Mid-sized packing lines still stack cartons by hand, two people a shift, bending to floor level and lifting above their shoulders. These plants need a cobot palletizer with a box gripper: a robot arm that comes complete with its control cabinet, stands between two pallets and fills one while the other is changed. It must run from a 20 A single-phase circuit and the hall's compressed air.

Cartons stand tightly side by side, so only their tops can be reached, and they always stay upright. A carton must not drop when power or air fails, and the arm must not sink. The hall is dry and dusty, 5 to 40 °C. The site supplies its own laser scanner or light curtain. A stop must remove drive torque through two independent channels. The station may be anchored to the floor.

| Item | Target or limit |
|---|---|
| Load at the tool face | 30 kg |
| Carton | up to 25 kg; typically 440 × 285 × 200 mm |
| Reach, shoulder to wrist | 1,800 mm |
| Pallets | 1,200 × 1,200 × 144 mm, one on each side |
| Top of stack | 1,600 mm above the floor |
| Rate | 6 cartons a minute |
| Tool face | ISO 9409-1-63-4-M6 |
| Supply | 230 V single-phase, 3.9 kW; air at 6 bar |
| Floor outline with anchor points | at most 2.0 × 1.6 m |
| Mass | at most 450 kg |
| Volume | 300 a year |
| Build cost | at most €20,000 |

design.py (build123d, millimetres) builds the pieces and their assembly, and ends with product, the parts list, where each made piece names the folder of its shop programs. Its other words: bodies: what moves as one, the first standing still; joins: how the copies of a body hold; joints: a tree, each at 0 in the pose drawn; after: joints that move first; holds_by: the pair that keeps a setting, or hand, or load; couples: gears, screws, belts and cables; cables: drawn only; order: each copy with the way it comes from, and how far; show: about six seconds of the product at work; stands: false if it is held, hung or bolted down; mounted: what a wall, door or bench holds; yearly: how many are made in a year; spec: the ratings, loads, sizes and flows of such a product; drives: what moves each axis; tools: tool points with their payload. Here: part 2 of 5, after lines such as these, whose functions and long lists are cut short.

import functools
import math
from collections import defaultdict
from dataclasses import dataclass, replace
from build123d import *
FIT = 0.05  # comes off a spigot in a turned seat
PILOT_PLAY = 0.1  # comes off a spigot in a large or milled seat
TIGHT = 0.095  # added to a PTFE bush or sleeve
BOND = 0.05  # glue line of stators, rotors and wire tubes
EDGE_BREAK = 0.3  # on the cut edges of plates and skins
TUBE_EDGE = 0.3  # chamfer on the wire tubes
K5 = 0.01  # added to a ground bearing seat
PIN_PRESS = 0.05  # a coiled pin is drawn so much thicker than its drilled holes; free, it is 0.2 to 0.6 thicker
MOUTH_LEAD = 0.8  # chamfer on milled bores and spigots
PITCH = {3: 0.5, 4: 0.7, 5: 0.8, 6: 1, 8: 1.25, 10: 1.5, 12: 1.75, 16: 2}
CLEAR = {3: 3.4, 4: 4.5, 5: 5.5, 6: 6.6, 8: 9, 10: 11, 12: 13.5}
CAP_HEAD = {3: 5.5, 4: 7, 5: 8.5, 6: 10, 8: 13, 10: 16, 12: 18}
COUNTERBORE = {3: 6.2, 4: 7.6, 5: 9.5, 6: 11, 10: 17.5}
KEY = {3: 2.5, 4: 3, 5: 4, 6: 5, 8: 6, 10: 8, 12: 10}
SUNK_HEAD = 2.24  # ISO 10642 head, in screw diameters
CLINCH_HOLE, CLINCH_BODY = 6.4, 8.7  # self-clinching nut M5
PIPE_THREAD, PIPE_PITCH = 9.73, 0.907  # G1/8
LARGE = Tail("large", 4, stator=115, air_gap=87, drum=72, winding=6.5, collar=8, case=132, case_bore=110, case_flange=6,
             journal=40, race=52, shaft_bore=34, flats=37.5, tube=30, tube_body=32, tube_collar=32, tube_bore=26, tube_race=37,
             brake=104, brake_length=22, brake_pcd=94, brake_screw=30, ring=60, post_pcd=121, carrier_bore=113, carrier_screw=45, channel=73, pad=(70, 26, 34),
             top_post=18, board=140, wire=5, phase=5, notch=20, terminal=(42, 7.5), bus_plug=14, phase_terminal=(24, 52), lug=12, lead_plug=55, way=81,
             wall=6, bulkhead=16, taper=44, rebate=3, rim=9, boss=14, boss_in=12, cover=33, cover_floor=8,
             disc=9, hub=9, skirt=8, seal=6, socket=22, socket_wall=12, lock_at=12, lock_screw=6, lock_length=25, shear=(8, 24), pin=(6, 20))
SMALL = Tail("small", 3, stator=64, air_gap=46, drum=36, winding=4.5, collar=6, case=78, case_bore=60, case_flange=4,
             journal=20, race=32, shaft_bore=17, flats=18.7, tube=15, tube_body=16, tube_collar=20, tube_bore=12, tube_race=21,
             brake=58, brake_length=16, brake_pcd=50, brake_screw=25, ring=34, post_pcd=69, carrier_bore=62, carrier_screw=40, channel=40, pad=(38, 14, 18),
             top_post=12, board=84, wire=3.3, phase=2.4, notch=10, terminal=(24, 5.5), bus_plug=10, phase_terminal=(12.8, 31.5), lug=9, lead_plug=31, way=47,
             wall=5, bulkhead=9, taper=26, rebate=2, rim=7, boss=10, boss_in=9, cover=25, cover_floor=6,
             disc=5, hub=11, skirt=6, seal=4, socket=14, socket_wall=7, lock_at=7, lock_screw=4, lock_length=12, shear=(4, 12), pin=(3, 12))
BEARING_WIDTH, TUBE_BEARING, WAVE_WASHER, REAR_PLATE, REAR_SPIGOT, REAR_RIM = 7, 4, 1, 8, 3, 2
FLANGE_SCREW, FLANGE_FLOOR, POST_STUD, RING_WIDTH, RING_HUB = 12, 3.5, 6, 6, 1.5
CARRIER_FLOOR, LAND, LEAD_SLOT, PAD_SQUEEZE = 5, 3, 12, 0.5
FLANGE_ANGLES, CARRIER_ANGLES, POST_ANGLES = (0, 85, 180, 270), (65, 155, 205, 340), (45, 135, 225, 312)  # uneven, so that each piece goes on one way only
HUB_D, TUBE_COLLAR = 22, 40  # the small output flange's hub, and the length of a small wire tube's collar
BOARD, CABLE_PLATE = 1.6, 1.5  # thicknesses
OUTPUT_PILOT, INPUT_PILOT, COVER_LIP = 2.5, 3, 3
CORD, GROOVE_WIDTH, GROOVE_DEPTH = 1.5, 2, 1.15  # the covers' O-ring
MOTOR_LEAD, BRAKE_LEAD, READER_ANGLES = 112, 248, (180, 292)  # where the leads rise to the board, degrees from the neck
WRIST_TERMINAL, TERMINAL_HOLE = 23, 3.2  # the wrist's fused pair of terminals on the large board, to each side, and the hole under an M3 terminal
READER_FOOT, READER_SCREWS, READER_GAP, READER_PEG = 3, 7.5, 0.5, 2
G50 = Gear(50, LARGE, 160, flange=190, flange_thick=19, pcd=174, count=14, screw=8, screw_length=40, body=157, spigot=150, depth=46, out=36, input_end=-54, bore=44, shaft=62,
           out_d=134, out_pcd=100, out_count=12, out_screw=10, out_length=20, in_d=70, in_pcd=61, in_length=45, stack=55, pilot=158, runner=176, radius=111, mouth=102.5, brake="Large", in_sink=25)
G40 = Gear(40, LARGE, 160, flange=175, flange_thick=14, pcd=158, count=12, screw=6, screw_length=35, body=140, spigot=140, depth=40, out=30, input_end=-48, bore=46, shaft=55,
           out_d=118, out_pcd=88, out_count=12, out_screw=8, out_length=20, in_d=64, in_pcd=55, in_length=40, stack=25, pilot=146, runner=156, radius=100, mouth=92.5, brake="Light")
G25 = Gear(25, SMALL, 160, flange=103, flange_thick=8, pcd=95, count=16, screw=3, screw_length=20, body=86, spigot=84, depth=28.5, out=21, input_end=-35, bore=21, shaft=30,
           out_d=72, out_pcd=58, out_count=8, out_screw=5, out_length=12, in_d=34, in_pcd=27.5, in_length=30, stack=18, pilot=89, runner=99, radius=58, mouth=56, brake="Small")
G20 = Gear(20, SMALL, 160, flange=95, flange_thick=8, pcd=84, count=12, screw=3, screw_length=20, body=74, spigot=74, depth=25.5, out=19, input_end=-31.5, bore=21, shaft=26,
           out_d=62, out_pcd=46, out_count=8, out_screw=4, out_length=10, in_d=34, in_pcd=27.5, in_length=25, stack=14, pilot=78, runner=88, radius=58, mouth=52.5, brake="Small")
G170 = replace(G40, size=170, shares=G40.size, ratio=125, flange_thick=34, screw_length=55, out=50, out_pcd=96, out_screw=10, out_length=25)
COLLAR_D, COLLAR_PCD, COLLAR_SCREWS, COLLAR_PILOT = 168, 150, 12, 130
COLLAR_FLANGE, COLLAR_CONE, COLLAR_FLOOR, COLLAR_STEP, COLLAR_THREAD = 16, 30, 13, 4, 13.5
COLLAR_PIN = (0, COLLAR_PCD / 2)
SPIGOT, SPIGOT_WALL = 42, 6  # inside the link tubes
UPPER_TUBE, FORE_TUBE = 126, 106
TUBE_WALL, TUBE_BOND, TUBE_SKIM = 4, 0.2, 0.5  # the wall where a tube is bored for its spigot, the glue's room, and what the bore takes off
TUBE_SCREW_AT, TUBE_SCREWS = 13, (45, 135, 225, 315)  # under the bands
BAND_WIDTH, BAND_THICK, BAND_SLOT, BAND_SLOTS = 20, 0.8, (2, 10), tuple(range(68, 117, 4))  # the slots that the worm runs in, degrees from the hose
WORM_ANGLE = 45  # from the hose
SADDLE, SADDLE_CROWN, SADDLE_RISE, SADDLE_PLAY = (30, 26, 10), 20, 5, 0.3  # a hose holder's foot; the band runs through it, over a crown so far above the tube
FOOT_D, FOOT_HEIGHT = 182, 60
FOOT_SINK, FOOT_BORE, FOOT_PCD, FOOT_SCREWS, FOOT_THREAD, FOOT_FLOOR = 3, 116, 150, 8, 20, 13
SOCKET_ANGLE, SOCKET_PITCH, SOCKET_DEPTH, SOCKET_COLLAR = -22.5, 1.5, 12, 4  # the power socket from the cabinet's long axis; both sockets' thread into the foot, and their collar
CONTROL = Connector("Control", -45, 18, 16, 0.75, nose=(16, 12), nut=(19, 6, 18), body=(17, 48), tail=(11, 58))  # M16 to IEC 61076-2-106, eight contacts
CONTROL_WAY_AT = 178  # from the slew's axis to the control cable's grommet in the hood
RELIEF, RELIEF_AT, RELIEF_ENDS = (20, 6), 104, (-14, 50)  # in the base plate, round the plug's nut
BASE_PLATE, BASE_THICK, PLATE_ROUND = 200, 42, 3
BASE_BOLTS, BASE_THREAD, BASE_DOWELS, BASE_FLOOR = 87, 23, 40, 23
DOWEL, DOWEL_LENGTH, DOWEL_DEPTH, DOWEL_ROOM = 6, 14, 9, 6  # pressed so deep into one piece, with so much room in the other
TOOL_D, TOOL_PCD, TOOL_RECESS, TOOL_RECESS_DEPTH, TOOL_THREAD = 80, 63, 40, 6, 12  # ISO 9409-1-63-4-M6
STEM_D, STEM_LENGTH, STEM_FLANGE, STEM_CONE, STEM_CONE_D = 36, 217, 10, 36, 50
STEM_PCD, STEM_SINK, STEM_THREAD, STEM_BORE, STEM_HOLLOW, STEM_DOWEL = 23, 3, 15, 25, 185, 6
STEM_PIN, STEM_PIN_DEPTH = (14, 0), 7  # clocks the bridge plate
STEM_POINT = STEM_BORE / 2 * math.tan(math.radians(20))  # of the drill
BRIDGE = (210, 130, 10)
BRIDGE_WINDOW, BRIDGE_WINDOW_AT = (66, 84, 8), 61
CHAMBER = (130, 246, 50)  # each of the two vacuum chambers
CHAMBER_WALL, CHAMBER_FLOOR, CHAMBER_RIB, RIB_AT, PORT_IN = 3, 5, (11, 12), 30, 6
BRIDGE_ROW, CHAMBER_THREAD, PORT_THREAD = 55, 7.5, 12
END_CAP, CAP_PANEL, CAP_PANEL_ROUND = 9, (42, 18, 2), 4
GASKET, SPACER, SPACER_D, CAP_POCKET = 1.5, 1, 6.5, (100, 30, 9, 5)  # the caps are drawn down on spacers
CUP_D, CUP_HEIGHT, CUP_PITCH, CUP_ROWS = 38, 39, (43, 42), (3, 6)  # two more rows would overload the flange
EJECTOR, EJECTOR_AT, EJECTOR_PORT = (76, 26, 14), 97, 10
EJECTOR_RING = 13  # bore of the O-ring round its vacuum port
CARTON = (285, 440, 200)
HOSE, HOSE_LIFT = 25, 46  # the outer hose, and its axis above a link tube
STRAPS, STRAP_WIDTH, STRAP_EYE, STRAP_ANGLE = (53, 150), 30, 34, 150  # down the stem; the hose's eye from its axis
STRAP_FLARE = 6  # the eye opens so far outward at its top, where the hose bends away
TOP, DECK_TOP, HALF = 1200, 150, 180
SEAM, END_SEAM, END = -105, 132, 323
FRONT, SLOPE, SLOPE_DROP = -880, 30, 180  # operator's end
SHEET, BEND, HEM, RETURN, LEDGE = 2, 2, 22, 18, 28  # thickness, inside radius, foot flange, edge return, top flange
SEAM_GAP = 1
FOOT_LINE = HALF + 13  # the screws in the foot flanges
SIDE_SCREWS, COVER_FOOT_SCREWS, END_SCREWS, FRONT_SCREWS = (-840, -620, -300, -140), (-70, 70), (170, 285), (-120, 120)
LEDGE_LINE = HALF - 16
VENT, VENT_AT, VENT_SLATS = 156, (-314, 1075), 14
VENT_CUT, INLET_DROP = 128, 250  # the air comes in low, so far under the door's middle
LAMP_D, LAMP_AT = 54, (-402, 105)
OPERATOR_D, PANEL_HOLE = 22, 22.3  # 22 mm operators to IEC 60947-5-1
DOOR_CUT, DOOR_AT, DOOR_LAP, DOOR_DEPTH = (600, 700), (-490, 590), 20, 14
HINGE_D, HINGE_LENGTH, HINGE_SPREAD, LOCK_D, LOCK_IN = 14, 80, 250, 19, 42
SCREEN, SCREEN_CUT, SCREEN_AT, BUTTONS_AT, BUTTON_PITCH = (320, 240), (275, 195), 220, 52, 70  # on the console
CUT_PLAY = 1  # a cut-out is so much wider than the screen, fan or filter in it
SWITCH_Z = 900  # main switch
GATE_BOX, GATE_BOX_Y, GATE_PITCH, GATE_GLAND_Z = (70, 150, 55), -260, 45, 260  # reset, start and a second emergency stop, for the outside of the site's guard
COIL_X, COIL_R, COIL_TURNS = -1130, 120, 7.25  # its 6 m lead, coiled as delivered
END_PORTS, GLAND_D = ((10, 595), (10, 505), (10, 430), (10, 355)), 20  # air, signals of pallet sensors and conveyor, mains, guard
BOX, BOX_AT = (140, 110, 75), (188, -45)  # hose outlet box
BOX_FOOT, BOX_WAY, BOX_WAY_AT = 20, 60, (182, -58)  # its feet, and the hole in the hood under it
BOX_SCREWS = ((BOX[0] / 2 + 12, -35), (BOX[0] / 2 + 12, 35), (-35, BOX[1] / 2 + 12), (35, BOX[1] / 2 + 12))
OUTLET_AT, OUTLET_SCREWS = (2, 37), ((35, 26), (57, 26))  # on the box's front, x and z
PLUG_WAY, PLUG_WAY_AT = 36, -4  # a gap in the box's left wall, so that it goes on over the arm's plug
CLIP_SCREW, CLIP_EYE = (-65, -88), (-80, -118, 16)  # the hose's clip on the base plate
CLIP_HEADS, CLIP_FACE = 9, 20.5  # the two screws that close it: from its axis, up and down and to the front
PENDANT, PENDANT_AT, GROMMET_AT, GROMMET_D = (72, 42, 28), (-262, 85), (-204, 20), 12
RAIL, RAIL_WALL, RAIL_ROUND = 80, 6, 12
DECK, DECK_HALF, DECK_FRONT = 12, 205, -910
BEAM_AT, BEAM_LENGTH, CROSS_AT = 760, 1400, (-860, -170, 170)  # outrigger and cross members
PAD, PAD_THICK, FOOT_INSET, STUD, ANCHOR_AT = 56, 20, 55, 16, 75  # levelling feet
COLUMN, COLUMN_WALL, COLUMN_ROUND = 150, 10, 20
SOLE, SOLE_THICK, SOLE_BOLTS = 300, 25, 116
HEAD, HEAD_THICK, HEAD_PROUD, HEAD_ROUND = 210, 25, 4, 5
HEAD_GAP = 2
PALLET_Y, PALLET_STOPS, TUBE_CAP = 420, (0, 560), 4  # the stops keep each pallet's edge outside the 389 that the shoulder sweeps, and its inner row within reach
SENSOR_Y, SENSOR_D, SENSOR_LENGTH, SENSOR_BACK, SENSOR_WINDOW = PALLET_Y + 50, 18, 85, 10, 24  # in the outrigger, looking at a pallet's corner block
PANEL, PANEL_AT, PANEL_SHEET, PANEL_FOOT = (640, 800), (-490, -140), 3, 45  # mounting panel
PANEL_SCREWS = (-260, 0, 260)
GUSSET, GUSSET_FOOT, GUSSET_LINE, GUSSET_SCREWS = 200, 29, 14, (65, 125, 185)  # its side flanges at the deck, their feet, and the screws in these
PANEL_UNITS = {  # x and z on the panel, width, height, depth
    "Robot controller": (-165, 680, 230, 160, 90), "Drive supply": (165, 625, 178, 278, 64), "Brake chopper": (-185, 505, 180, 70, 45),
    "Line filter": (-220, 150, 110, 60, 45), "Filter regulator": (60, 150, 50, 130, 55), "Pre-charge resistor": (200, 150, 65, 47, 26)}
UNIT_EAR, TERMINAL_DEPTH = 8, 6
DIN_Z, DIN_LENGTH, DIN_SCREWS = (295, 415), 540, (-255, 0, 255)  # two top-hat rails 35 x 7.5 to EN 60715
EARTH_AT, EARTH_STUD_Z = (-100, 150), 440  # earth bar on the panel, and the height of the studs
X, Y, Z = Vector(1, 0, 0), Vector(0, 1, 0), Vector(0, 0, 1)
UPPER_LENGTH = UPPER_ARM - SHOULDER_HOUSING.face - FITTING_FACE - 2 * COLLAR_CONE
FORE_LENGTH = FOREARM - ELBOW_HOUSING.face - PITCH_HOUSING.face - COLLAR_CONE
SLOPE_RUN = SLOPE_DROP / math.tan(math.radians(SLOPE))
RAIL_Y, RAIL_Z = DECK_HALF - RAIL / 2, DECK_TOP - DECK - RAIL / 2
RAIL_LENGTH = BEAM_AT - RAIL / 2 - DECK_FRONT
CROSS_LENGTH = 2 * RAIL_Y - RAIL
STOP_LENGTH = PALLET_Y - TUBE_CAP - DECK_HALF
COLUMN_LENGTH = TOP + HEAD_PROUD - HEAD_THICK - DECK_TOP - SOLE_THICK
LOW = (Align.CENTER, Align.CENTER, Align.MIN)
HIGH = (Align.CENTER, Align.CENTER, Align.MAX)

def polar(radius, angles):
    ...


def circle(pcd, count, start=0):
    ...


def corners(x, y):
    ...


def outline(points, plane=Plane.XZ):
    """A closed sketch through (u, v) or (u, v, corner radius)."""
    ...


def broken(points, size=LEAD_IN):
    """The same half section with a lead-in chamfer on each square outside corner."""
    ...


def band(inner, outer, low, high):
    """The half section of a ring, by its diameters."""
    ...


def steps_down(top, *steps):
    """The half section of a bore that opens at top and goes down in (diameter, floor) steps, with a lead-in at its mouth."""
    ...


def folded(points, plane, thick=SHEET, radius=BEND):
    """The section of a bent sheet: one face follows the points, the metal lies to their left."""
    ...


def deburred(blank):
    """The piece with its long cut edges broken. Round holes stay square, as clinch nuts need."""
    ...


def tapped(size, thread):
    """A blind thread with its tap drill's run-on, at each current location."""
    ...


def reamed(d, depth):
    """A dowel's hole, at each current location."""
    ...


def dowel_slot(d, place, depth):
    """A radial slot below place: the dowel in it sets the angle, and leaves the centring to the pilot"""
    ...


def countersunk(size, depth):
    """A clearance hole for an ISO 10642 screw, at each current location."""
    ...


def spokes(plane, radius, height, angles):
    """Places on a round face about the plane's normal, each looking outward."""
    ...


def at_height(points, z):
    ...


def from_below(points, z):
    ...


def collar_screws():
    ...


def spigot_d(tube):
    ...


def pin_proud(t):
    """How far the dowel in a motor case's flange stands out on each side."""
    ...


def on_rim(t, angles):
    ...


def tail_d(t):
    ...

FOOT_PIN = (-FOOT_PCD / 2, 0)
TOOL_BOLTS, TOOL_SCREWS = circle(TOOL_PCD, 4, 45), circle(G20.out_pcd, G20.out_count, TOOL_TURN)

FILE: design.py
def wire_tube_section(g, grinding=0):
    """Its front shoulder stands it square on the output flange while the bond cures; the rear one bears on the output encoder's ring."""
    t = g.tail
    seat, rim, body, bore = (t.tube + K5) / 2 + grinding, t.tube_collar / 2, t.tube_body / 2, t.tube_bore / 2
    front, rear = [(seat - TUBE_EDGE, g.tube_top), (seat, g.tube_top - TUBE_EDGE), (seat, g.out)], [(seat, g.ring_at), (seat, g.tube_end + TUBE_EDGE), (seat - TUBE_EDGE, g.tube_end)]
    collar = [(rim, g.out - TUBE_COLLAR), (body, g.out - TUBE_COLLAR - rim + body)] if rim > body else []
    return [(bore, g.tube_top - TUBE_EDGE), (bore + TUBE_EDGE, g.tube_top), *front, (rim, g.out), *collar, (body, g.ring_at), *rear, (bore + TUBE_EDGE, g.tube_end), (bore, g.tube_end + TUBE_EDGE)]


def wire_tube(g):
    with BuildPart() as tube:
        revolve(outline(wire_tube_section(g)))
    return tube.part


def make_wire_tube_170():
    return wire_tube(G170)


def make_wire_tube_50():
    return wire_tube(G50)


def make_wire_tube_40():
    return wire_tube(G40)


def make_wire_tube_25():
    return wire_tube(G25)


def make_wire_tube_20():
    return wire_tube(G20)


def cable_plate(t):
    """Keeps the harness off the cover; its wires are tied to the ring."""
    ring = t.tube / 2 + 2 * t.screw
    with BuildPart() as plate:
        with BuildSketch() as star:
            Circle(ring)
            for angle in POST_ANGLES:
                SlotCenterPoint(polar(t.post_pcd / 4, [angle])[0], on_rim(t, [angle])[0], 2.5 * t.screw)
            fillet([v for v in star.vertices() if abs(Vector(v).length - ring) < 0.01 and abs(v.Y) > 1], 2)
            Circle(t.tube / 2, mode=Mode.SUBTRACT)
            with Locations(*on_rim(t, POST_ANGLES)):
                Circle(CLEAR[t.screw] / 2, mode=Mode.SUBTRACT)
        extrude(amount=CABLE_PLATE)
    return plate.part


def make_large_cable_plate():
    return cable_plate(LARGE)


def make_small_cable_plate():
    return cable_plate(SMALL)


def board_holes(t):
    """Diameters of the middle hole and of the four screw holes."""
    return t.tube_bore + 2, {3: 3.2, 4: 4.3}[t.screw]


def drive_board(t):
    (reach, spread), (pitch, row) = t.terminal, t.phase_terminal
    terminals = [(reach, way * (WRIST_TERMINAL if t is LARGE else spread)) for way in (-1, 1)] + [(k * pitch, row) for k in (-1, 0, 1) if t is SMALL]
    with BuildPart() as board:
        Cylinder(t.board / 2, BOARD, align=LOW)
        Hole(board_holes(t)[0] / 2)
        with Locations(*[(x, -y) for x, y in on_rim(t, POST_ANGLES)]):
            Hole(board_holes(t)[1] / 2)
        with Locations(*[(x, -y) for x, y in terminals]):
            Hole(TERMINAL_HOLE / 2)
    return board.part


def make_large_drive_board():
    return drive_board(LARGE)


def make_small_drive_board():
    return drive_board(SMALL)


# ---------------------------------------------------------------- links
def collar_section(tube):
    """z = 0 lies on the neck's face."""
    pilot, spigot, end = (COLLAR_PILOT - PILOT_PLAY) / 2, spigot_d(tube) / 2, COLLAR_CONE + SPIGOT
    return broken([(pilot - SPIGOT_WALL, -COLLAR_STEP), (pilot, -COLLAR_STEP), (pilot, 0), (COLLAR_D / 2, 0), (COLLAR_D / 2, COLLAR_FLANGE), (tube / 2 + 2, COLLAR_CONE),
                   (spigot, COLLAR_CONE), (spigot, end), (spigot - SPIGOT_WALL, end), (spigot - SPIGOT_WALL, COLLAR_CONE - 8), (pilot - SPIGOT_WALL, 2)])


def collar_locks(tube):
    return spokes(Plane.XY, spigot_d(tube) / 2, COLLAR_CONE + TUBE_SCREW_AT, TUBE_SCREWS)


def collar(tube):
    with BuildPart() as piece:
        revolve(outline(collar_section(tube)))
        with Locations(*at_height(collar_screws(), COLLAR_FLOOR)):
            Hole(CLEAR[6] / 2)
            Cylinder(COUNTERBORE[6] / 2, COLLAR_CONE, align=LOW, mode=Mode.SUBTRACT)
        with Locations(*from_below([COLLAR_PIN], 0)):
            reamed(DOWEL, DOWEL_ROOM)
        with Locations(*collar_locks(tube)):
            Cylinder(2.5, SPIGOT_WALL + 1, align=HIGH, mode=Mode.SUBTRACT)
    return piece.part


def make_upper_arm_collar():
    return collar(UPPER_TUBE)


def make_forearm_collar():
    return collar(FORE_TUBE)


def tube_locks(diameter, length):
    return [place for z in (TUBE_SCREW_AT, length - TUBE_SCREW_AT) for place in spokes(Plane.XY, diameter / 2, z, TUBE_SCREWS)]


def tube_seat(diameter):
    """A link tube's bored end, as (radius, depth) from the lead-in to the drawn bore."""
    bore, depth = diameter / 2 - TUBE_WALL, SPIGOT + 2
    return [(bore + MOUTH_LEAD, 0), (bore, MOUTH_LEAD), (bore, depth), (bore - TUBE_SKIM, depth + TUBE_SKIM)]


def link_tube(diameter, length):
    seat = tube_seat(diameter)
    with BuildPart() as tube:
        revolve(outline([(diameter / 2, length), (diameter / 2, 0), *seat, *[(r, length - z) for r, z in seat[::-1]]]))
        with Locations(*tube_locks(diameter, length)):
            countersunk(5, TUBE_WALL + 1)
    return tube.part


def make_upper_arm_tube():
    return link_tube(UPPER_TUBE, UPPER_LENGTH)


def make_forearm_tube():
    return link_tube(FORE_TUBE, FORE_LENGTH)


# ---------------------------------------------------------------- gripper
STEM_SCREWS = circle(STEM_PCD, 4, 45)
BRIDGE_SCREWS = [p for way in (-1, 1) for p in corners(CHAMBER[0] / 2 + way * RIB_AT, BRIDGE_ROW)]
CHAMBER_SCREWS = corners(RIB_AT, BRIDGE_ROW) + [(-RIB_AT, EJECTOR_AT), (RIB_AT, EJECTOR_AT)]
CUPS = [tuple(place.position)[:2] for place in GridLocations(*CUP_PITCH, *CUP_ROWS)]
PORTS = corners(CHAMBER[0] / 2 - PORT_IN, CHAMBER[2] / 2 - PORT_IN)
PORT_D, CHAMBER_ROUND = 4 - PITCH[4], 3


def stem_section():
    """z = 0 lies on the tool flange."""
    spigot, shank, top = (TOOL_RECESS - FIT) / 2, (STEM_D - PILOT_PLAY) / 2, 1 - TOOL_RECESS_DEPTH
    return broken([(0, top), (spigot, top), (spigot, 0), (TOOL_D / 2, 0), (TOOL_D / 2, STEM_FLANGE), (STEM_CONE_D / 2, STEM_FLANGE),
                   (STEM_CONE_D / 2, STEM_FLANGE + 12), (shank, STEM_CONE), (shank, STEM_LENGTH), (0, STEM_LENGTH)])


def make_stem():
    with BuildPart() as stem:
        revolve(outline(stem_section()))
        with Locations(*TOOL_BOLTS):
            Hole(CLEAR[6] / 2)
        with Locations((TOOL_PCD / 2, 0)):
            Cylinder(DOWEL / 2, STEM_DOWEL, align=LOW, mode=Mode.SUBTRACT)
        with Locations((0, 0, STEM_HOLLOW)):
            Cylinder(STEM_BORE / 2, STEM_LENGTH, align=HIGH, mode=Mode.SUBTRACT)
            Cone(STEM_BORE / 2, 0, STEM_POINT, align=LOW, mode=Mode.SUBTRACT)
        with Locations(*at_height(STEM_SCREWS, STEM_LENGTH)):
            tapped(6, STEM_THREAD)
        with Locations((*STEM_PIN, STEM_LENGTH)):
            reamed(SMALL.pin[0], STEM_PIN_DEPTH)
    return stem.part


def make_bridge_plate():
    with BuildPart() as plate:
        with BuildSketch():
            RectangleRounded(*BRIDGE[:2], 10)
            with Locations((-BRIDGE_WINDOW_AT, 0), (BRIDGE_WINDOW_AT, 0)):
                RectangleRounded(*BRIDGE_WINDOW, mode=Mode.SUBTRACT)
        extrude(amount=BRIDGE[2])
        revolve(outline(steps_down(BRIDGE[2], (STEM_D, BRIDGE[2] - STEM_SINK))), mode=Mode.SUBTRACT)
        with Locations(*BRIDGE_SCREWS):
            Hole(CLEAR[5] / 2)
        with Locations(STEM_PIN):
            Hole(SMALL.pin[0] / 2)
        with Locations(*from_below(STEM_SCREWS, 0)):
            countersunk(6, BRIDGE[2])
    return plate.part


def chamber_room():
    """The hollow of the extrusion about its middle: corner blocks for the cap screws, two ribs for the bridge"""
    side, top, floor = CHAMBER[0] / 2 - CHAMBER_WALL, CHAMBER[2] / 2 - CHAMBER_WALL, CHAMBER_FLOOR - CHAMBER[2] / 2
    x, y = PORTS[0][0] - 5, PORTS[0][1] - 5
    near, far, rib = RIB_AT - CHAMBER_RIB[0] / 2, RIB_AT + CHAMBER_RIB[0] / 2, CHAMBER[2] / 2 - CHAMBER_RIB[1]
    half = [(x, floor), (x, -y), (side, -y), (side, y), (x, y), (x, top), (far, top), (far, rib), (near, rib), (near, top)]
    return [(u, v, 1.5) for u, v in half + [(-u, v) for u, v in half[::-1]]]


def chamber_section():
    with BuildSketch() as section:
        RectangleRounded(CHAMBER[0], CHAMBER[2], CHAMBER_ROUND)
        add(outline(chamber_room(), Plane.XY), mode=Mode.SUBTRACT)
        with Locations(*PORTS):
            Circle(PORT_D / 2, mode=Mode.SUBTRACT)
    return section.sketch


def port_places():
    return [Pos(x, way * CHAMBER[1] / 2, z) * Rot(-90 * way, 0, 0) for way in (-1, 1) for x, z in PORTS]


def make_vacuum_chamber():
    _, length, height = CHAMBER
    with BuildPart() as chamber:
        extrude(Plane.XZ * chamber_section(), length / 2, both=True)
        with Locations(*port_places()):
            Cylinder(2, PORT_THREAD, align=HIGH, mode=Mode.SUBTRACT)
        with Locations(*at_height(CUPS, -height / 2)):  # G1/8
            Cylinder(PIPE_THREAD / 2, CHAMBER_FLOOR, align=LOW, mode=Mode.SUBTRACT)
        with Locations(*at_height(CHAMBER_SCREWS, height / 2)):
            tapped(5, CHAMBER_THREAD)
        with Locations((0, EJECTOR_AT, height / 2)):
            Cylinder(EJECTOR_PORT / 2, CHAMBER_WALL, align=HIGH, mode=Mode.SUBTRACT)
    return chamber.part


def make_end_cap():
    with BuildPart() as cap:
        with BuildSketch():
            RectangleRounded(CHAMBER[0], CHAMBER[2], CHAMBER_ROUND)
        extrude(amount=END_CAP)
        with BuildSketch(Plane.XY.offset(END_CAP)):
            RectangleRounded(*CAP_PANEL[:2], CAP_PANEL_ROUND)
        extrude(amount=-CAP_PANEL[2], mode=Mode.SUBTRACT)
        with BuildSketch():
            RectangleRounded(*CAP_POCKET[:3])
        extrude(amount=CAP_POCKET[3], mode=Mode.SUBTRACT)
        with Locations(*PORTS):
            Hole(CLEAR[4] / 2)
    return cap.part


GASKET_WINDOW, GASKET_HOLE = (CHAMBER[0] - 4 * PORT_IN, CHAMBER[2] - 2 * PORT_IN), SPACER_D + 0.2


def make_cap_gasket():
    with BuildPart() as gasket:
        with BuildSketch():
            RectangleRounded(CHAMBER[0], CHAMBER[2], CHAMBER_ROUND)
            RectangleRounded(*GASKET_WINDOW, CHAMBER_ROUND, mode=Mode.SUBTRACT)
            with Locations(*PORTS):
                Circle(GASKET_HOLE / 2, mode=Mode.SUBTRACT)
        extrude(amount=GASKET)
    return gasket.part


# ---------------------------------------------------------------- cabinet and frame
WALL_TOP = TOP - DECK_TOP - SHEET  # the side walls end under the hood
TANGENT = SHEET + BEND
COVER_WIDTH, COVER_AT = END_SEAM - SEAM - SEAM_GAP, (SEAM + END_SEAM + SEAM_GAP / 2) / 2
DOOR = (DOOR_CUT[0] + 2 * DOOR_LAP, DOOR_CUT[1] + 2 * DOOR_LAP, DOOR_DEPTH)
CONSOLE = Plane((FRONT, 0, TOP - DECK_TOP - SLOPE_DROP), x_dir=-Y, z_dir=(-math.sin(math.radians(SLOPE)), 0, math.cos(math.radians(SLOPE))))
LEDGE_SCREWS = [(COVER_AT + x, way * LEDGE_LINE) for x in COVER_FOOT_SCREWS for way in (-1, 1)]
SKIN_SCREWS = [(x, way * FOOT_LINE) for x in (*SIDE_SCREWS, *END_SCREWS) for way in (-1, 1)] + [(FRONT + HALF - FOOT_LINE, y) for y in FRONT_SCREWS]
COVER_SCREWS_ON_DECK = [(x, math.copysign(FOOT_LINE, y)) for x, y in LEDGE_SCREWS]
SOLE_SCREWS = corners(SOLE_BOLTS, SOLE_BOLTS) + circle(2 * SOLE_BOLTS, 4)
PANEL_FEET = [(PANEL_AT[0] + x, PANEL_AT[1] + PANEL_FOOT - 15) for x in PANEL_SCREWS]
GUSSET_FEET = [(PANEL_AT[0] + way * (PANEL[0] / 2 - GUSSET_LINE), PANEL_AT[1] + y) for way in (-1, 1) for y in GUSSET_SCREWS]
HOOD_NUTS = [(BOX_AT[0] + x, BOX_AT[1] + y) for x, y in BOX_SCREWS]
CONTROL_WAY = polar(CONTROL_WAY_AT, [SOCKET_ANGLE - CONTROL.angle])[0]
BASE_PINS = [(-BASE_DOWELS, 0), (BASE_DOWELS, 0)]
DECK_END = BEAM_AT + RAIL / 2
PAD_HOLE = STUD + 4
BUTTON_ROW = [((k - 1.5) * BUTTON_PITCH, BUTTONS_AT) for k in range(4)]  # left pallet ready, right pallet ready, rescue key, emergency stop
SCREEN_SCREWS = corners(SCREEN[0] / 2 - 9, SCREEN[1] / 2 - 9)


def foot_flange(x0, x1, y=0, way=1):
    """The outward flange at the foot of a wall whose outer face lies at y; the metal is on the side of way."""
    points = [(y, 3 * TANGENT), (y, SHEET), (y - way * HEM, SHEET)]
    extrude(folded(points[::way], Plane.YZ.offset(x0)), x1 - x0, dir=X)


def side_wall(door):
    """y = 0 is its outer face, z = 0 the deck."""
    seam, front = SEAM - SEAM_GAP / 2, FRONT + SHEET
    ridge = FRONT + SLOPE_RUN + SHEET * math.tan(math.radians(SLOPE / 2))
    eave = TOP - DECK_TOP - SLOPE_DROP - SHEET * math.tan(math.radians(45 - SLOPE / 2))
    way = -1 if door else 1
    with BuildPart() as wall:
        extrude(outline([(front, TANGENT), (seam - TANGENT, TANGENT), (seam - TANGENT, WALL_TOP), (ridge, WALL_TOP, BEND), (front, eave, BEND)]), SHEET, dir=Y * way)
        foot_flange(front, seam - TANGENT - 1, way=way)
        extrude(folded([(seam - 3 * TANGENT, 0), (seam, 0), (seam, way * RETURN)][::way], Plane.XY.offset(TANGENT + 1)), WALL_TOP - TANGENT - 2, dir=Z)
        with Locations(*[(x, way * (HALF - FOOT_LINE)) for x in SIDE_SCREWS]):
            Hole(CLEAR[6] / 2, 2 * SHEET)
        with BuildSketch(Plane.XZ):
            (x, z), size = (DOOR_AT, (*DOOR_CUT, 10)) if door else (VENT_AT, (VENT_CUT + CUT_PLAY, VENT_CUT + CUT_PLAY, 2))
            with Locations((x, z - DECK_TOP)):
                RectangleRounded(*size)
        extrude(amount=SHEET, both=True, mode=Mode.SUBTRACT)
    return wall.part


def make_near_wall():
    return deburred(side_wall(door=False))


def make_door_wall():
    return deburred(side_wall(door=True))


def hood_sheet():
    """Operator's end, console and top in one sheet; z = 0 is the deck."""
    top = TOP - DECK_TOP
    with BuildPart() as hood:
        extrude(folded([(END, top), (FRONT + SLOPE_RUN, top), (FRONT, top - SLOPE_DROP), (FRONT, SHEET), (FRONT - HEM, SHEET)], Plane.XZ), HALF, both=True)
        with BuildSketch(Plane.XY.offset(top)):
            RectangleRounded(HEAD + 2 * HEAD_GAP, HEAD + 2 * HEAD_GAP, 6)
            for places, diameter in (([(LAMP_AT[0], -LAMP_AT[1]), LAMP_AT], PANEL_HOLE), ([BOX_WAY_AT], BOX_WAY), ([GROMMET_AT, CONTROL_WAY], GROMMET_D), (HOOD_NUTS, CLINCH_HOLE), (LEDGE_SCREWS, CLEAR[5])):
                with Locations(*places):
                    Circle(diameter / 2)
        extrude(amount=-SHEET, mode=Mode.SUBTRACT)
        with BuildSketch(CONSOLE):
            with Locations((0, SCREEN_AT)):
                RectangleRounded(SCREEN_CUT[0] + CUT_PLAY, SCREEN_CUT[1] + CUT_PLAY, 2)
                with Locations(*SCREEN_SCREWS):
                    Circle(CLINCH_HOLE / 2)
            with Locations(*BUTTON_ROW):
                Circle(PANEL_HOLE / 2)
        extrude(amount=-SHEET, mode=Mode.SUBTRACT)
        with Locations(Pos(FRONT, 0, SWITCH_Z - DECK_TOP) * Rot(0, 90, 0)):
            Hole(PANEL_HOLE / 2, SHEET)
        with Locations(Pos(FRONT, COIL_R, GATE_GLAND_Z - DECK_TOP) * Rot(0, 90, 0)):
            Hole(GLAND_D / 2 + 0.15, SHEET)
        with Locations(*[(FRONT + HALF - FOOT_LINE, y) for y in FRONT_SCREWS]):
            Hole(CLEAR[6] / 2, 2 * SHEET)
    return hood.part


def make_hood():
    return deburred(hood_sheet())


def column_cover_sheet():
    edge = COVER_WIDTH / 2
    with BuildPart() as cover:
        extrude(folded([(LEDGE, WALL_TOP), (0, WALL_TOP), (0, SHEET), (-HEM, SHEET)], Plane.YZ), edge - TANGENT - 1, both=True)
        extrude(folded([(-edge, RETURN), (-edge, 0), (edge, 0), (edge, RETURN)], Plane.XY.offset(TANGENT + 1)), WALL_TOP - 2 * TANGENT - 2, dir=Z)
        with Locations(*[(x, HALF - FOOT_LINE) for x in COVER_FOOT_SCREWS]):
            Hole(CLEAR[6] / 2, 2 * SHEET)
        with Locations(*[(x, HALF - LEDGE_LINE, WALL_TOP) for x in COVER_FOOT_SCREWS]):
            Hole(CLINCH_HOLE / 2, SHEET)
    return cover.part


def make_column_cover():
    return deburred(column_cover_sheet())


def end_cover_sheet():
    start = END_SEAM + SEAM_GAP / 4
    with BuildPart() as cover:
        extrude(folded([(start, -HALF), (END, -HALF), (END, HALF), (start, HALF)], Plane.XY.offset(TANGENT)), WALL_TOP - TANGENT, dir=Z)
        for way in (-1, 1):
            foot_flange(start, END - 3 * TANGENT, -way * HALF, way)
        with Locations(*[(x, way * FOOT_LINE) for x in END_SCREWS for way in (-1, 1)]):
            Hole(CLEAR[6] / 2, 2 * SHEET)
        with Locations(*[Pos(END, y, z - DECK_TOP) * Rot(0, 90, 0) for y, z in END_PORTS]):
            Hole(GLAND_D / 2 + 0.15, SHEET)
    return cover.part


def make_end_cover():
    return deburred(end_cover_sheet())


def tray(length, width, depth, feet=0):
    """A sheet folded down on four sides to z = 0, with feet at +x and +y."""
    for size, other, plane, turned in ((length, width, Plane.XZ, 0), (width, length, Plane.YZ, 90)):
        start = [(size / 2 + feet, SHEET), (size / 2, SHEET)] if feet else [(size / 2, 0)]
        extrude(folded([*start, (size / 2, depth), (-size / 2, depth), (-size / 2, 0)], plane), other / 2 - TANGENT - 0.5, both=True)
        for way in (-1, 1):  # the walls run on to close the corners
            low = TANGENT + 0.5 if feet and way > 0 else 0
            with Locations(Rot(0, 0, turned) * Pos(way * (size - SHEET) / 2, 0, low)):
                Box(SHEET, other - (1 if turned else 2 * SHEET + 1), depth - TANGENT - 0.5 - low, align=LOW)


def make_door():
    with BuildPart() as door:
        tray(*DOOR)
        with Locations((LOCK_IN - DOOR[0] / 2, 0, DOOR_DEPTH)):
            Hole(LOCK_D / 2 + 0.1, SHEET)
        with BuildSketch(Plane.XY.offset(DOOR_DEPTH)):
            with Locations((0, INLET_DROP)):
                RectangleRounded(VENT_CUT + CUT_PLAY, VENT_CUT + CUT_PLAY, 2)
        extrude(amount=-SHEET, mode=Mode.SUBTRACT)
    return door.part


def box_front(x, z):
    return Pos(x, -BOX[1] / 2, z) * Rot(90, 0, 0)


def make_outlet_box():
    with BuildPart() as box:
        tray(*BOX, BOX_FOOT)
        with Locations(*BOX_SCREWS):
            Hole(CLEAR[5] / 2, 2 * SHEET)
        with Locations(box_front(*OUTLET_AT)):
            Hole(HOSE / 2 + 2, SHEET)
        with Locations(*[box_front(*p) for p in OUTLET_SCREWS]):
            Hole(CLINCH_HOLE / 2, SHEET)
        with Locations((-BOX[0] / 2, PLUG_WAY_AT)):
            Box(2 * (TANGENT + SHEET), PLUG_WAY, BOX[2], align=LOW, mode=Mode.SUBTRACT)
    return box.part


def unit_screws(name):
    _, _, width, height, _ = PANEL_UNITS[name]
    return corners(width / 2 + UNIT_EAR, height / 2 - 12) if height > 150 else [(-width / 2 - UNIT_EAR, 0), (width / 2 + UNIT_EAR, 0)]


PANEL_CLINCHES = [(x + u, z + v) for name, (x, z, *_) in PANEL_UNITS.items() for u, v in unit_screws(name)] + [(x, z) for z in DIN_Z for x in DIN_SCREWS] + [EARTH_AT]


def make_mounting_panel():
    """Its face lies at y = 0 and looks at the door. Its sides widen to gussets, whose feet are screwed to the deck"""
    edge, height, bend, bow = PANEL[0] / 2, PANEL[1], dict(thick=PANEL_SHEET, radius=PANEL_SHEET), 2 * PANEL_SHEET
    low, high, heel = 2 * bow, height - 2 * bow, PANEL_FOOT + PANEL_SHEET
    with BuildPart() as panel:
        extrude(folded([(PANEL_FOOT, PANEL_SHEET), (0, PANEL_SHEET), (0, height - PANEL_SHEET), (HEM, height - PANEL_SHEET)], Plane.YZ, **bend), edge - bow, both=True)
        extrude(folded([(edge, LEDGE), (edge, 0), (-edge, 0), (-edge, LEDGE)], Plane.XY.offset(low), **bend), high - low, dir=Z)
        for way in (-1, 1):
            x = way * edge
            extrude(outline([(LEDGE, low), (GUSSET, low), (GUSSET, PANEL_FOOT), (LEDGE, high)], Plane.YZ.offset(x)), PANEL_SHEET, dir=X * way)
            extrude(folded([(x, low), (x, PANEL_SHEET), (x - way * GUSSET_FOOT, PANEL_SHEET)][::way], Plane.XZ.offset(-heel), **bend), GUSSET - heel, dir=Y)
        for size, feet in ((6, PANEL_FEET), (8, GUSSET_FEET)):
            with Locations(*[(x - PANEL_AT[0], y - PANEL_AT[1]) for x, y in feet]):
                Hole(CLEAR[size] / 2, 2 * PANEL_SHEET)
        with Locations(*[Pos(x, 0, z) * Rot(90, 0, 0) for x, z in PANEL_CLINCHES]):
            Hole(CLINCH_HOLE / 2, PANEL_SHEET)
    return panel.part


def square_tube(size, wall, corner, length, holes=()):
    """Along x about its middle; holes go through its lower wall."""
    with BuildPart() as tube:
        with BuildSketch(Plane.YZ):
            RectangleRounded(size, size, corner)
            RectangleRounded(size - 2 * wall, size - 2 * wall, corner - wall, mode=Mode.SUBTRACT)
        extrude(amount=length / 2, both=True)
        for x in holes:
            with Locations((x, 0, -size / 2)):
                Cylinder(PAD_HOLE / 2, wall, align=LOW, mode=Mode.SUBTRACT)
    return tube.part

def make_frame_rail():
    return square_tube(RAIL, RAIL_WALL, RAIL_ROUND, RAIL_LENGTH, [FOOT_INSET - RAIL_LENGTH / 2])


def make_cross_member():
    return square_tube(RAIL, RAIL_WALL, RAIL_ROUND, CROSS_LENGTH)


def make_pallet_stop():
    return square_tube(RAIL, RAIL_WALL, RAIL_ROUND, STOP_LENGTH)


def sensor_holes(side):
    """In the outrigger's wall toward the pallets (side 1) or away from them (-1)."""
    return [Pos(way * SENSOR_Y, side * RAIL / 2) * Rot(-90 * side, 0, 0) for way in (-1, 1)]


def make_outrigger():
    with BuildPart() as beam:
        add(square_tube(RAIL, RAIL_WALL, RAIL_ROUND, BEAM_LENGTH, [way * (BEAM_LENGTH / 2 - FOOT_INSET) for way in (-1, 1)]))
        with Locations(*sensor_holes(1)):
            Hole(SENSOR_WINDOW / 2, RAIL_WALL)
        with Locations(*sensor_holes(-1)):  # M18 x 1
            Hole(SENSOR_D / 2, RAIL_WALL)
    return beam.part


def make_column():
    return square_tube(COLUMN, COLUMN_WALL, COLUMN_ROUND, COLUMN_LENGTH)


def square_plate(size, thick, corner, *holes):
    """holes: (diameter, places), through."""
    with BuildPart() as plate:
        with BuildSketch():
            RectangleRounded(size, size, corner)
            for diameter, places in holes:
                with Locations(*places):
                    Circle(diameter / 2, mode=Mode.SUBTRACT)
        extrude(amount=thick)
    return plate.part


def make_foot_pad():
    return square_plate(PAD, PAD_THICK, 5, (STUD, [(0, 0)]))


def make_column_sole():
    return square_plate(SOLE, SOLE_THICK, 15, (CLEAR[12], SOLE_SCREWS), (PAD_HOLE, [(0, 0)]))


def column_head_blank():
    with BuildPart() as head:
        add(square_plate(HEAD, HEAD_THICK, HEAD_ROUND, (CLEAR[12], corners(BASE_BOLTS, BASE_BOLTS))))
        with Locations(*at_height(BASE_PINS, HEAD_THICK)):
            reamed(DOWEL, DOWEL_DEPTH)
    return head.part


def make_column_head():
    return deburred(column_head_blank())


DECK_THREADS = {6: SKIN_SCREWS + COVER_SCREWS_ON_DECK + PANEL_FEET, 8: GUSSET_FEET, 12: SOLE_SCREWS}


def deck_blank():
    with BuildPart() as deck:
        with BuildSketch():
            with Locations(((DECK_FRONT + DECK_END) / 2, 0)):
                RectangleRounded(DECK_END - DECK_FRONT, 2 * DECK_HALF, 6)
            for size, places in DECK_THREADS.items():
                with Locations(*places):
                    Circle(size / 2, mode=Mode.SUBTRACT)
        extrude(amount=-DECK)
    return deck.part


def make_deck():
    return deburred(deck_blank())


BASE_FOOT_SCREWS = circle(FOOT_PCD, FOOT_SCREWS)
BASE_FOOT_PIN = polar(FOOT_PIN[0], [SOCKET_ANGLE])
RELIEF_LINE = [tuple(Vector(RELIEF_AT, across).rotate(Axis.Z, SOCKET_ANGLE))[:2] for across in RELIEF_ENDS]
CLIP_THREAD = 11


def make_base_plate():
    with BuildPart() as plate:
        with BuildSketch():
            RectangleRounded(BASE_PLATE, BASE_PLATE, PLATE_ROUND)
        extrude(amount=BASE_THICK)
        chamfer(plate.edges().filter_by(Plane.XY), EDGE_BREAK)
        revolve(outline(steps_down(BASE_THICK, (FOOT_D, BASE_THICK - FOOT_SINK))), mode=Mode.SUBTRACT)
        with Locations(*at_height(BASE_FOOT_SCREWS, BASE_THICK - FOOT_SINK - BASE_FLOOR)):
            Hole(CLEAR[10] / 2)
            Cylinder(COUNTERBORE[10] / 2, BASE_THICK, align=HIGH, mode=Mode.SUBTRACT)
        with Locations(*from_below(corners(BASE_BOLTS, BASE_BOLTS), 0)):
            tapped(12, BASE_THREAD)
        centring, clocking = from_below(BASE_PINS, 0)  # a hole and a slot for the column head's dowels
        with Locations(centring):
            reamed(DOWEL, DOWEL_ROOM)
        dowel_slot(DOWEL, clocking, DOWEL_ROOM)
        with Locations((*CLIP_SCREW, BASE_THICK)):
            tapped(6, CLIP_THREAD)
        with Locations(*at_height(BASE_FOOT_PIN, BASE_THICK - FOOT_SINK)):
            reamed(DOWEL, DOWEL_ROOM)
        with BuildSketch(Plane.XY.offset(BASE_THICK)):
            SlotCenterPoint((Vector(RELIEF_LINE[0]) + Vector(RELIEF_LINE[1])) / 2, RELIEF_LINE[0], RELIEF[0])
        extrude(amount=-RELIEF[1], mode=Mode.SUBTRACT)
    return plate.part


# ---------------------------------------------------------------- bought parts, drawn to their outside sizes
def turned(points):
    with BuildPart() as piece:
        revolve(outline(points))
    return piece.part


def hexagon(across, low, high, mode=Mode.ADD):
    with BuildSketch(Plane.XY.offset(low)) as flats:
        RegularPolygon(across / 2, 6, major_radius=False)
    extrude(flats.sketch, high - low, mode=mode)


def screw(head, size, length, key, key_floor):
    """head: its half section from the shank up to the axis."""
    tip = min(0.12 * size, 0.6)
    with BuildPart() as piece:
        revolve(outline([(0, -length), (size / 2 - tip, -length), (size / 2, tip - length), *head]))
        hexagon(key, key_floor, size + 1, Mode.SUBTRACT)
    return piece.part


def make_cap_screw(size, length):
    r = CAP_HEAD[size] / 2
    return screw([(size / 2, 0), (r, 0), (r, 0.9 * size), (0.9 * r, size), (0, size)], size, length, KEY[size], 0.45 * size)


def make_button_screw(size, length):
    r = {3: 2.85, 4: 3.8, 5: 4.75, 6: 5.25}[size]
    return screw([(size / 2, 0), (r, 0), (r, 0.08 * size), (0.85 * r, 0.3 * size), (0.5 * r, 0.55 * size), (0, 0.55 * size)], size, length, 0.62 * size, 0.2 * size)


def make_sunk_screw(size, length):
    r = SUNK_HEAD * size / 2
    return screw([(size / 2, size / 2 - r), (r, 0), (0, 0)], size, length, 0.62 * size, -0.44 * size)


def make_clinch_nut():
    return turned([(2.5, -0.9), (CLINCH_HOLE / 2, -0.9), (CLINCH_HOLE / 2, 0), (CLINCH_BODY / 2, 0), (CLINCH_BODY / 2, 2), (2.5, 2)])


def make_dowel(d, length):
    return turned(broken(band(0, d, 0, length), d / 10))


def make_shear_pin(d, length):
    """ISO 8748, with its outer end at z = 0."""
    return turned(broken(band(d / 2, d + PIN_PRESS, -length, 0), d / 10))


def make_post(t):
    """Male-female standoff: its stud points to -z."""
    with BuildPart() as post:
        hexagon(CAP_HEAD[t.screw], 0, t.top_post)
        Cylinder(t.screw / 2, POST_STUD, align=HIGH)
        with Locations((0, 0, t.top_post)):
            Hole(t.screw / 2, POST_STUD + 1)
    return post.part


def make_gear_housing(g):
    top, inner, spigot = g.out - OUTPUT_PILOT - 0.5, g.shaft / 2 + 0.45, (g.spigot - FIT) / 2
    with BuildPart() as case:
        revolve(outline(broken([(inner, -g.depth), (spigot, -g.depth), (spigot, 0), (g.flange / 2, 0), (g.flange / 2, g.flange_thick), (g.body / 2, g.flange_thick),
                                (g.body / 2, top), (g.out_d / 2 + 0.45, top), (g.out_d / 2 + 0.45, 2), (inner, 2)], 0.6)))
        with PolarLocations(g.pcd / 2, g.count):
            Hole(CLEAR[g.screw] / 2)
        dowel_slot(g.tail.pin[0], from_below(g.flange_pin, 0)[0], pin_proud(g.tail) + 1)
    return case.part


def pin_sunk(t):
    """How far the dowel reaches into a gear's output."""
    return t.pin[1] - t.disc + 1


def make_gear_output(g):
    with BuildPart() as disc:
        revolve(outline(broken(band(g.shaft + 0.9, g.out_d, 2.3, g.out), 0.6)))
        with Locations(*at_height(circle(g.out_pcd, g.out_count), g.out)):
            Hole(g.out_screw / 2, 1.6 * g.out_screw)
        dowel_slot(g.tail.pin[0], at_height(g.out_pin, g.out)[0], pin_sunk(g.tail) + 1)
    return disc.part


def input_thread(g):
    return -g.depth - g.input_end - 0.6


def make_gear_input(g):
    step = -g.depth - 0.4
    with BuildPart() as shaft:
        revolve(outline(broken([(g.bore / 2, g.input_end), (g.in_d / 2, g.input_end), (g.in_d / 2, step), (g.shaft / 2, step), (g.shaft / 2, g.out - 2), (g.bore / 2, g.out - 2)])))
        with Locations(*at_height(circle(g.in_pcd, 6), g.input_end)):
            Hole(g.tail.screw / 2, input_thread(g))
    return shaft.part


def make_stator(g):
    t, low, high = g.tail, g.stack_end, g.stack_top
    inner, outer = t.air_gap / 2 + 1, t.case_bore / 2 - 1
    with BuildPart() as stator:
        revolve(outline([(t.air_gap / 2, low), (inner, low), (inner, low - t.winding, 2), (outer, low - t.winding, 2), (outer, low), (t.stator / 2 - 0.6, low), (t.stator / 2, low + 0.6),
                         (t.stator / 2, high), (outer, high), (outer, high + t.winding, 2), (inner, high + t.winding, 2), (inner, high), (t.air_gap / 2, high)]))
    return stator.part


def make_magnet_rotor(g):
    t = g.tail
    with BuildPart() as rotor:
        revolve(outline(broken(band(t.drum, t.air_gap - 1.2, g.stack_end, g.stack_top))))
    return rotor.part


def make_inner_ring(bore, race, width):
    with BuildPart() as ring:
        revolve(outline(broken(band(bore, bore + 0.32 * (race - bore), -width, 0), 0.3)))
        with Locations((0, 0, -width / 2)):
            Torus((bore + race) / 4, (race - bore) / 8)
    return ring.part


def make_outer_ring(bore, race, width):
    with BuildPart() as ring:
        revolve(outline(broken(band(race - 0.35 * (race - bore), race, -width, 0), 0.3)))
        with Locations((0, 0, -width / 2)):
            Torus((bore + race) / 4, (race - bore) / 8 + 0.03, mode=Mode.SUBTRACT)
    return ring.part


def make_wave_washer(t):
    return turned(band(t.race - 5, t.race - 1, -WAVE_WASHER, 0))


def make_gap_pad(t):
    """z = 0 lies on the carrier's floor; the board squeezes it."""
    with BuildPart() as pad:
        with Locations((0, t.pad[2])):
            Box(*t.pad[:2], LAND + PAD_SQUEEZE, align=HIGH)
    return pad.part


def make_cable_sleeve(g):
    """Lines the wire tube from the output's face to the board's; its collar is shut in between the tube's end and the board."""
    t, top, end, collar = g.tail, g.out + g.tail.hub + 1, g.board_at - BOARD, g.board_at + 0.5
    bore, tight, nose, rim = t.tube_bore / 2 - 0.5, (t.tube_bore + TIGHT) / 2, t.tube_bore / 2 + 0.5, t.tube / 2 + 1
    return turned([(bore, end, 0.8), (nose, end), (nose, collar), (rim, collar), (rim, g.tube_end), (tight, g.tube_end), (tight, top - 1), (tight - 0.3, top), (bore, top)])


def reader_pegs(t):
    return [(t.ring / 2 + 3, 0), (t.brake / 2 - 3, 0)]


def reader_screws(t):
    return [(t.brake / 2 - 5.5, way * READER_SCREWS) for way in (-1, 1)]


def brake_threads(t):
    return [(Rot(0, 0, angle) * Pos(p)).position for angle in READER_ANGLES for p in reader_screws(t)]


def make_brake_body(t):
    """z = 0 lies on the rear flange: pressure plate, the disc's room, armature and coil."""
    hub, room = t.journal / 2 + 4.5, t.brake_pcd / 2 - 3.5
    with BuildPart() as body:
        revolve(outline(broken([(hub, 0), (t.brake / 2, 0), (t.brake / 2, -t.brake_length), (hub, -t.brake_length), (hub, -7.2), (room, -7.2), (room, -2.8), (hub, -2.8)])))
        with PolarLocations(t.brake_pcd / 2, 3):
            Hole(CLEAR[t.screw] / 2)
        with Locations(*[(p.X, p.Y, -t.brake_length) for p in brake_threads(t)]):
            Hole(1.5, 6)
        with Locations(*[Rot(0, 0, angle) * place for angle in READER_ANGLES for place in from_below(reader_pegs(t), -t.brake_length)]):
            reamed(READER_PEG + 0.03, READER_PEG + 0.5)
    return body.part


def flatted_bore(t, low, high):
    with BuildSketch(Plane.XY.offset(low)) as bore:
        Circle(tail_d(t) / 2)
        Rectangle(t.flats, t.journal, mode=Mode.INTERSECT)
    extrude(bore.sketch, high - low, mode=Mode.SUBTRACT)


def make_brake_disc(t):
    hub, rim, end = t.journal / 2 + 4, t.brake_pcd / 2 - 4, -t.brake_length - 1
    with BuildPart() as disc:
        revolve(outline([(0, -1), (hub, -1), (hub, -3), (rim, -3), (rim, -7), (hub, -7), (hub, end), (0, end)]))
        flatted_bore(t, end, 0)
    return disc.part


def make_motor_ring(t):
    with BuildPart() as ring:
        Cylinder(t.ring / 2, RING_WIDTH, align=HIGH)
        flatted_bore(t, -RING_WIDTH, 0)
    return ring.part


def make_output_ring(t):
    """Its hub is the shoulder of the wire tube's bearing."""
    bore, hub, end = (t.tube + BOND) / 2, t.tube / 2 + 1, -RING_WIDTH - RING_HUB
    return turned(broken([(bore, end), (hub, end), (hub, -RING_WIDTH), (t.ring / 2, -RING_WIDTH), (t.ring / 2, 0), (bore, 0)], 0.2))


def make_reader(t, rings):
    """A read head on the brake's back (z = 0), as high as the first or the second ring. Two pegs set its gap."""
    near, far = t.ring / 2 + READER_GAP, t.brake / 2 - 1
    with BuildPart() as reader:
        with Locations(((near + far) / 2, 0, 0)):
            Box(far - near, 2 * READER_SCREWS + 6, READER_FOOT, align=LOW)
            Box(far - near, 2 * READER_SCREWS - 6.5, rings * (RING_WIDTH + 2) - 1, align=LOW)
        with Locations(*reader_screws(t)):
            Hole(CLEAR[3] / 2)
        with Locations(*reader_pegs(t)):
            Cylinder(READER_PEG / 2, READER_PEG, align=HIGH)
    return reader.part


def make_output_seal(g):
    outer, inner, high = g.seal_bore / 2 + 0.15, (g.runner - PILOT_PLAY) / 2 - 0.2, g.tail.seal
    return turned([(outer, 0.6), (outer, high), (inner + 2.5, high), (inner, 0.55 * high), (inner, 0.4 * high), (inner + 2, 0.45 * high), (inner + 3, high - 1.2), (outer - 1.6, high - 1.2), (outer - 1.6, 0), (outer - 0.6, 0)])


def make_o_ring(radius):
    with BuildPart() as ring:
        Torus(radius, CORD / 2)
    return ring.part


def band_loop(tube, grow=0):
    """What a taut band encloses: the link tube, and the crown of the saddle at +x."""
    centre = tube / 2 + SADDLE_RISE - SADDLE_CROWN
    angle = math.degrees(math.acos((tube / 2 - SADDLE_CROWN) / centre))
    with BuildSketch(mode=Mode.PRIVATE) as loop:
        with BuildLine():
            round_tube = CenterArc((0, 0), tube / 2 + grow, angle, 360 - 2 * angle)
            over_crown = CenterArc((centre, 0), SADDLE_CROWN + grow, -angle, 2 * angle)
            Line(over_crown @ 1, round_tube @ 0)
            Line(round_tube @ 1, over_crown @ 0)
        make_face()
    return loop.sketch


def make_band(tube):
    """Worm-drive band round a link tube and through its hose holder."""
    outer = tube / 2 + BAND_THICK
    with BuildPart() as strap:
        extrude(band_loop(tube, BAND_THICK), BAND_WIDTH / 2, both=True)
        with Locations(Rot(0, 0, WORM_ANGLE) * Pos(outer + 4, 0)):
            Box(9.2, 20, 14)
            with Locations((0.5, 13, 0)):
                Cylinder(4, 8, rotation=(90, 0, 0))
        extrude(band_loop(tube), BAND_WIDTH / 2, both=True, mode=Mode.SUBTRACT)
        with Locations(*[Rot(0, 0, angle) * Pos(outer, 0) for angle in BAND_SLOTS]):
            Box(4 * BAND_THICK, *BAND_SLOT, mode=Mode.SUBTRACT)
    return strap.part


def make_hose_holder(tube):
    """The band is threaded through the saddle, and presses it onto the tube. The hose's eye lies at +x, and a screw closes it."""
    eye, (width, length, height) = tube / 2 + HOSE_LIFT, SADDLE
    with BuildPart() as holder:
        with BuildSketch():
            with Locations((tube / 2 + HOSE_LIFT / 2, 0)):
                Rectangle(HOSE_LIFT, 14)
            with Locations((eye, 0)):
                Circle(HOSE / 2 + 6)
                with Locations((HOSE / 2 + 7, 0)):
                    Rectangle(10, 10)
                Circle(HOSE / 2 + 1, mode=Mode.SUBTRACT)
        extrude(amount=7, both=True)
        with Locations((eye + HOSE / 2 + 8.5, 0)):
            Cylinder(CAP_HEAD[3] / 2, 16, rotation=(90, 0, 0))
        with Locations((tube / 2, 0)):
            Box(2 * height, width, length)
        Hole(tube / 2)
        extrude(band_loop(tube, BAND_THICK + 2 * SADDLE_PLAY) - band_loop(tube), BAND_WIDTH / 2 + SADDLE_PLAY, both=True, mode=Mode.SUBTRACT)
    return holder.part


def make_stem_strap():
    with BuildPart() as strap:
        Cylinder(STEM_D / 2 + 2.5, STRAP_WIDTH)
        for radius, mode in ((HOSE / 2 + 3.5, Mode.ADD), (HOSE / 2 + 1.5, Mode.SUBTRACT)):
            for z, flare in ((-STRAP_WIDTH / 2, 0), (STRAP_WIDTH / 2, STRAP_FLARE / 2)):
                with BuildSketch(Plane.XY.offset(z)):
                    with Locations((STRAP_EYE + flare, 0)):
                        Circle(radius + flare)
            loft(mode=mode)
        Hole((STEM_D - PILOT_PLAY) / 2)
    return strap.part


def clip_screws():
    """The two that close the clip, seen from its own screw."""
    return [Pos(CLIP_EYE[0] - CLIP_SCREW[0], CLIP_EYE[1] - CLIP_SCREW[1] - CLIP_FACE, CLIP_EYE[2] + way * CLIP_HEADS) * Rot(90, 0, 0) for way in (-1, 1)]


def make_base_clip():
    """Its origin is its screw, on the base plate."""
    x, y, z = CLIP_EYE[0] - CLIP_SCREW[0], CLIP_EYE[1] - CLIP_SCREW[1], CLIP_EYE[2]
    with BuildPart() as clip:
        with Locations(((x - 1) / 2, (y + 8) / 2, 0)):
            Box(15 - x, 8 - y, 3, align=LOW)
        with Locations(Pos(x, y, z) * Rot(0, 90, 0)):
            Cylinder(HOSE / 2 + 4.5, 14)
            with Locations((0, -CLIP_FACE / 2, 0)):
                Box(2 * CLIP_HEADS + 10, CLIP_FACE, 14)
            Hole(HOSE / 2 + 1.5)
        with Locations(*clip_screws()):
            Hole(2, 7)
        Hole(CLEAR[6] / 2)
    return clip.part


OUTLET_RISE = 22  # the hose's axis in front of the box


def make_hose_outlet():
    """Flanged 90 degree conduit fitting; the hose leaves toward -x."""
    screws = [(x - OUTLET_AT[0], z - OUTLET_AT[1]) for x, z in OUTLET_SCREWS]
    with BuildPart() as outlet:
        with Locations((20, 0, 0)):
            Box(88, 40, 4, align=LOW)
        with Locations((0, 0, -SHEET)):
            Cylinder(HOSE / 2 + 1.8, OUTLET_RISE + SHEET, align=LOW)
        with Locations((0, 0, OUTLET_RISE)):
            Sphere(HOSE / 2 + 5)
            Cylinder(HOSE / 2 + 4, 40, rotation=(0, -90, 0), align=LOW)
            Cylinder(HOSE / 2 + 0.5, 41, rotation=(0, -90, 0), align=LOW, mode=Mode.SUBTRACT)
            Cylinder(HOSE / 2 - 1, 2 * OUTLET_RISE, align=HIGH, mode=Mode.SUBTRACT)
        with Locations(*screws):
            Hole(CLEAR[5] / 2)
    return outlet.part


def make_socket(c):
    """A thread on each side of its collar."""
    (nose, face), stem = c.nose, c.thread / 2
    return turned([(0, -SOCKET_DEPTH), (stem, -SOCKET_DEPTH), (stem, 0), (stem + 2, 0), (stem + 2, SOCKET_COLLAR), (nose / 2, SOCKET_COLLAR), (nose / 2, face), (0, face)])


def make_plug(c):
    (nose, face), (nut, start, end), (body, length), (tail, tip) = c.nose, c.nut, c.body, c.tail
    with BuildPart() as plug:
        revolve(outline([(0, face), (nose / 2, face), (nose / 2, start), (nut / 2, start, 1), (nut / 2, end, 1), (body / 2, end), (body / 2, length), (tail / 2, tip), (0, tip)]))
        with Locations((0, 0, (start + end) / 2)):
            with PolarLocations(nut / 2 + 0.5, 12):  # grip flutes
                Cylinder(1.2, end - start, mode=Mode.SUBTRACT)
    return plug.part


def make_cup():
    """G1/8 nipple with its check valve, and a bellows of one and a half folds."""
    r, lip = CUP_D / 2, -CUP_HEIGHT
    fold = [(6.5, -12), (r - 1, -18), (r - 1, -20), (11, -26), (r, lip + 1)]
    with BuildPart() as cup:
        revolve(outline([(2, 7), (PIPE_THREAD / 2, 7), (PIPE_THREAD / 2, 0), (6.5, 0), *fold, (r, lip), (r - 2.4, lip), (8.6, -26), (r - 4, -19), (4, -12), (2, -12)]))
        hexagon(14, -5, 0)
        Hole(2)
    return cup.part


EJECTOR_INLET = EJECTOR[2] + 8


def make_ejector():
    """Vacuum port below, a push-in elbow for the air on top that looks to -y, the suction valve and the blow-off valve beside it, exhaust at +y."""
    with BuildPart() as ejector:
        Box(*EJECTOR, align=LOW)
        chamfer(ejector.edges().group_by(Axis.Z)[-1], 1.5)
        with Locations(*[(way * (RIB_AT / 2 + 1), 0, EJECTOR[2]) for way in (-1, 1)]):
            Box(10, EJECTOR[1] - 4, 12, align=LOW)
        Cylinder(7.5, EJECTOR_INLET + 8, align=LOW)
        for height, turn, length, bore in ((EJECTOR_INLET, 90, 22, 4.05), (EJECTOR[2] / 2, -90, 34, 3)):
            with Locations((0, 0, height)):
                Cylinder(6.2, length, rotation=(turn, 0, 0), align=LOW)
                Cylinder(bore, length, rotation=(turn, 0, 0), align=LOW, mode=Mode.SUBTRACT)
        Cylinder(4.5, EJECTOR_INLET + 5, align=LOW, mode=Mode.SUBTRACT)
        revolve(outline(band(EJECTOR_RING + CORD - GROOVE_WIDTH, EJECTOR_RING + CORD + GROOVE_WIDTH, 0, GROOVE_DEPTH)), mode=Mode.SUBTRACT)
        with Locations((-RIB_AT, 0), (RIB_AT, 0)):
            Hole(CLEAR[5] / 2)
    return ejector.part


def make_cap_spacer():
    return turned(band(4.3, SPACER_D, 0, SPACER))


def make_carton():
    with BuildPart() as carton:
        Box(*CARTON, align=HIGH)
        fillet(carton.edges(), 3)
        with Locations((0, 0, -3)):
            Box(*[size - 6 for size in CARTON], align=HIGH, mode=Mode.SUBTRACT)
    return carton.part


def make_levelling_foot():
    pad = RAIL_Z - RAIL / 2 - PAD_THICK
    with BuildPart() as foot:
        revolve(outline([(0, 0), (40, 0), (40, 5), (14, 17), (STUD / 2, 19), (STUD / 2, pad + 30), (0, pad + 30)]))
        hexagon(24, pad - 13, pad)  # lock nut
        with BuildSketch():  # the lug for its floor anchor
            with Locations((ANCHOR_AT / 2, 0)):
                SlotCenterToCenter(ANCHOR_AT, 40)
            with Locations((ANCHOR_AT, 0)):
                Circle(CLEAR[12] / 2, mode=Mode.SUBTRACT)
        extrude(amount=5)
    return foot.part


def make_tube_plug():
    with BuildPart() as plug:
        with BuildSketch():
            RectangleRounded(RAIL, RAIL, RAIL_ROUND)
        extrude(amount=TUBE_CAP)
        with BuildSketch():
            RectangleRounded(RAIL - 2 * RAIL_WALL, RAIL - 2 * RAIL_WALL, RAIL_ROUND - RAIL_WALL)
            RectangleRounded(RAIL - 2 * RAIL_WALL - 5, RAIL - 2 * RAIL_WALL - 5, 3, mode=Mode.SUBTRACT)
        extrude(amount=-18)
    return plug.part


def make_pallet_sensor():
    """A threaded barrel; its lens, at z = 0, looks along -z."""
    return turned([(0, 1), (SENSOR_D / 2 - 2, 1), (SENSOR_D / 2 - 2, 0), (SENSOR_D / 2, 0), (SENSOR_D / 2, SENSOR_LENGTH - 5), (4, SENSOR_LENGTH), (0, SENSOR_LENGTH)])
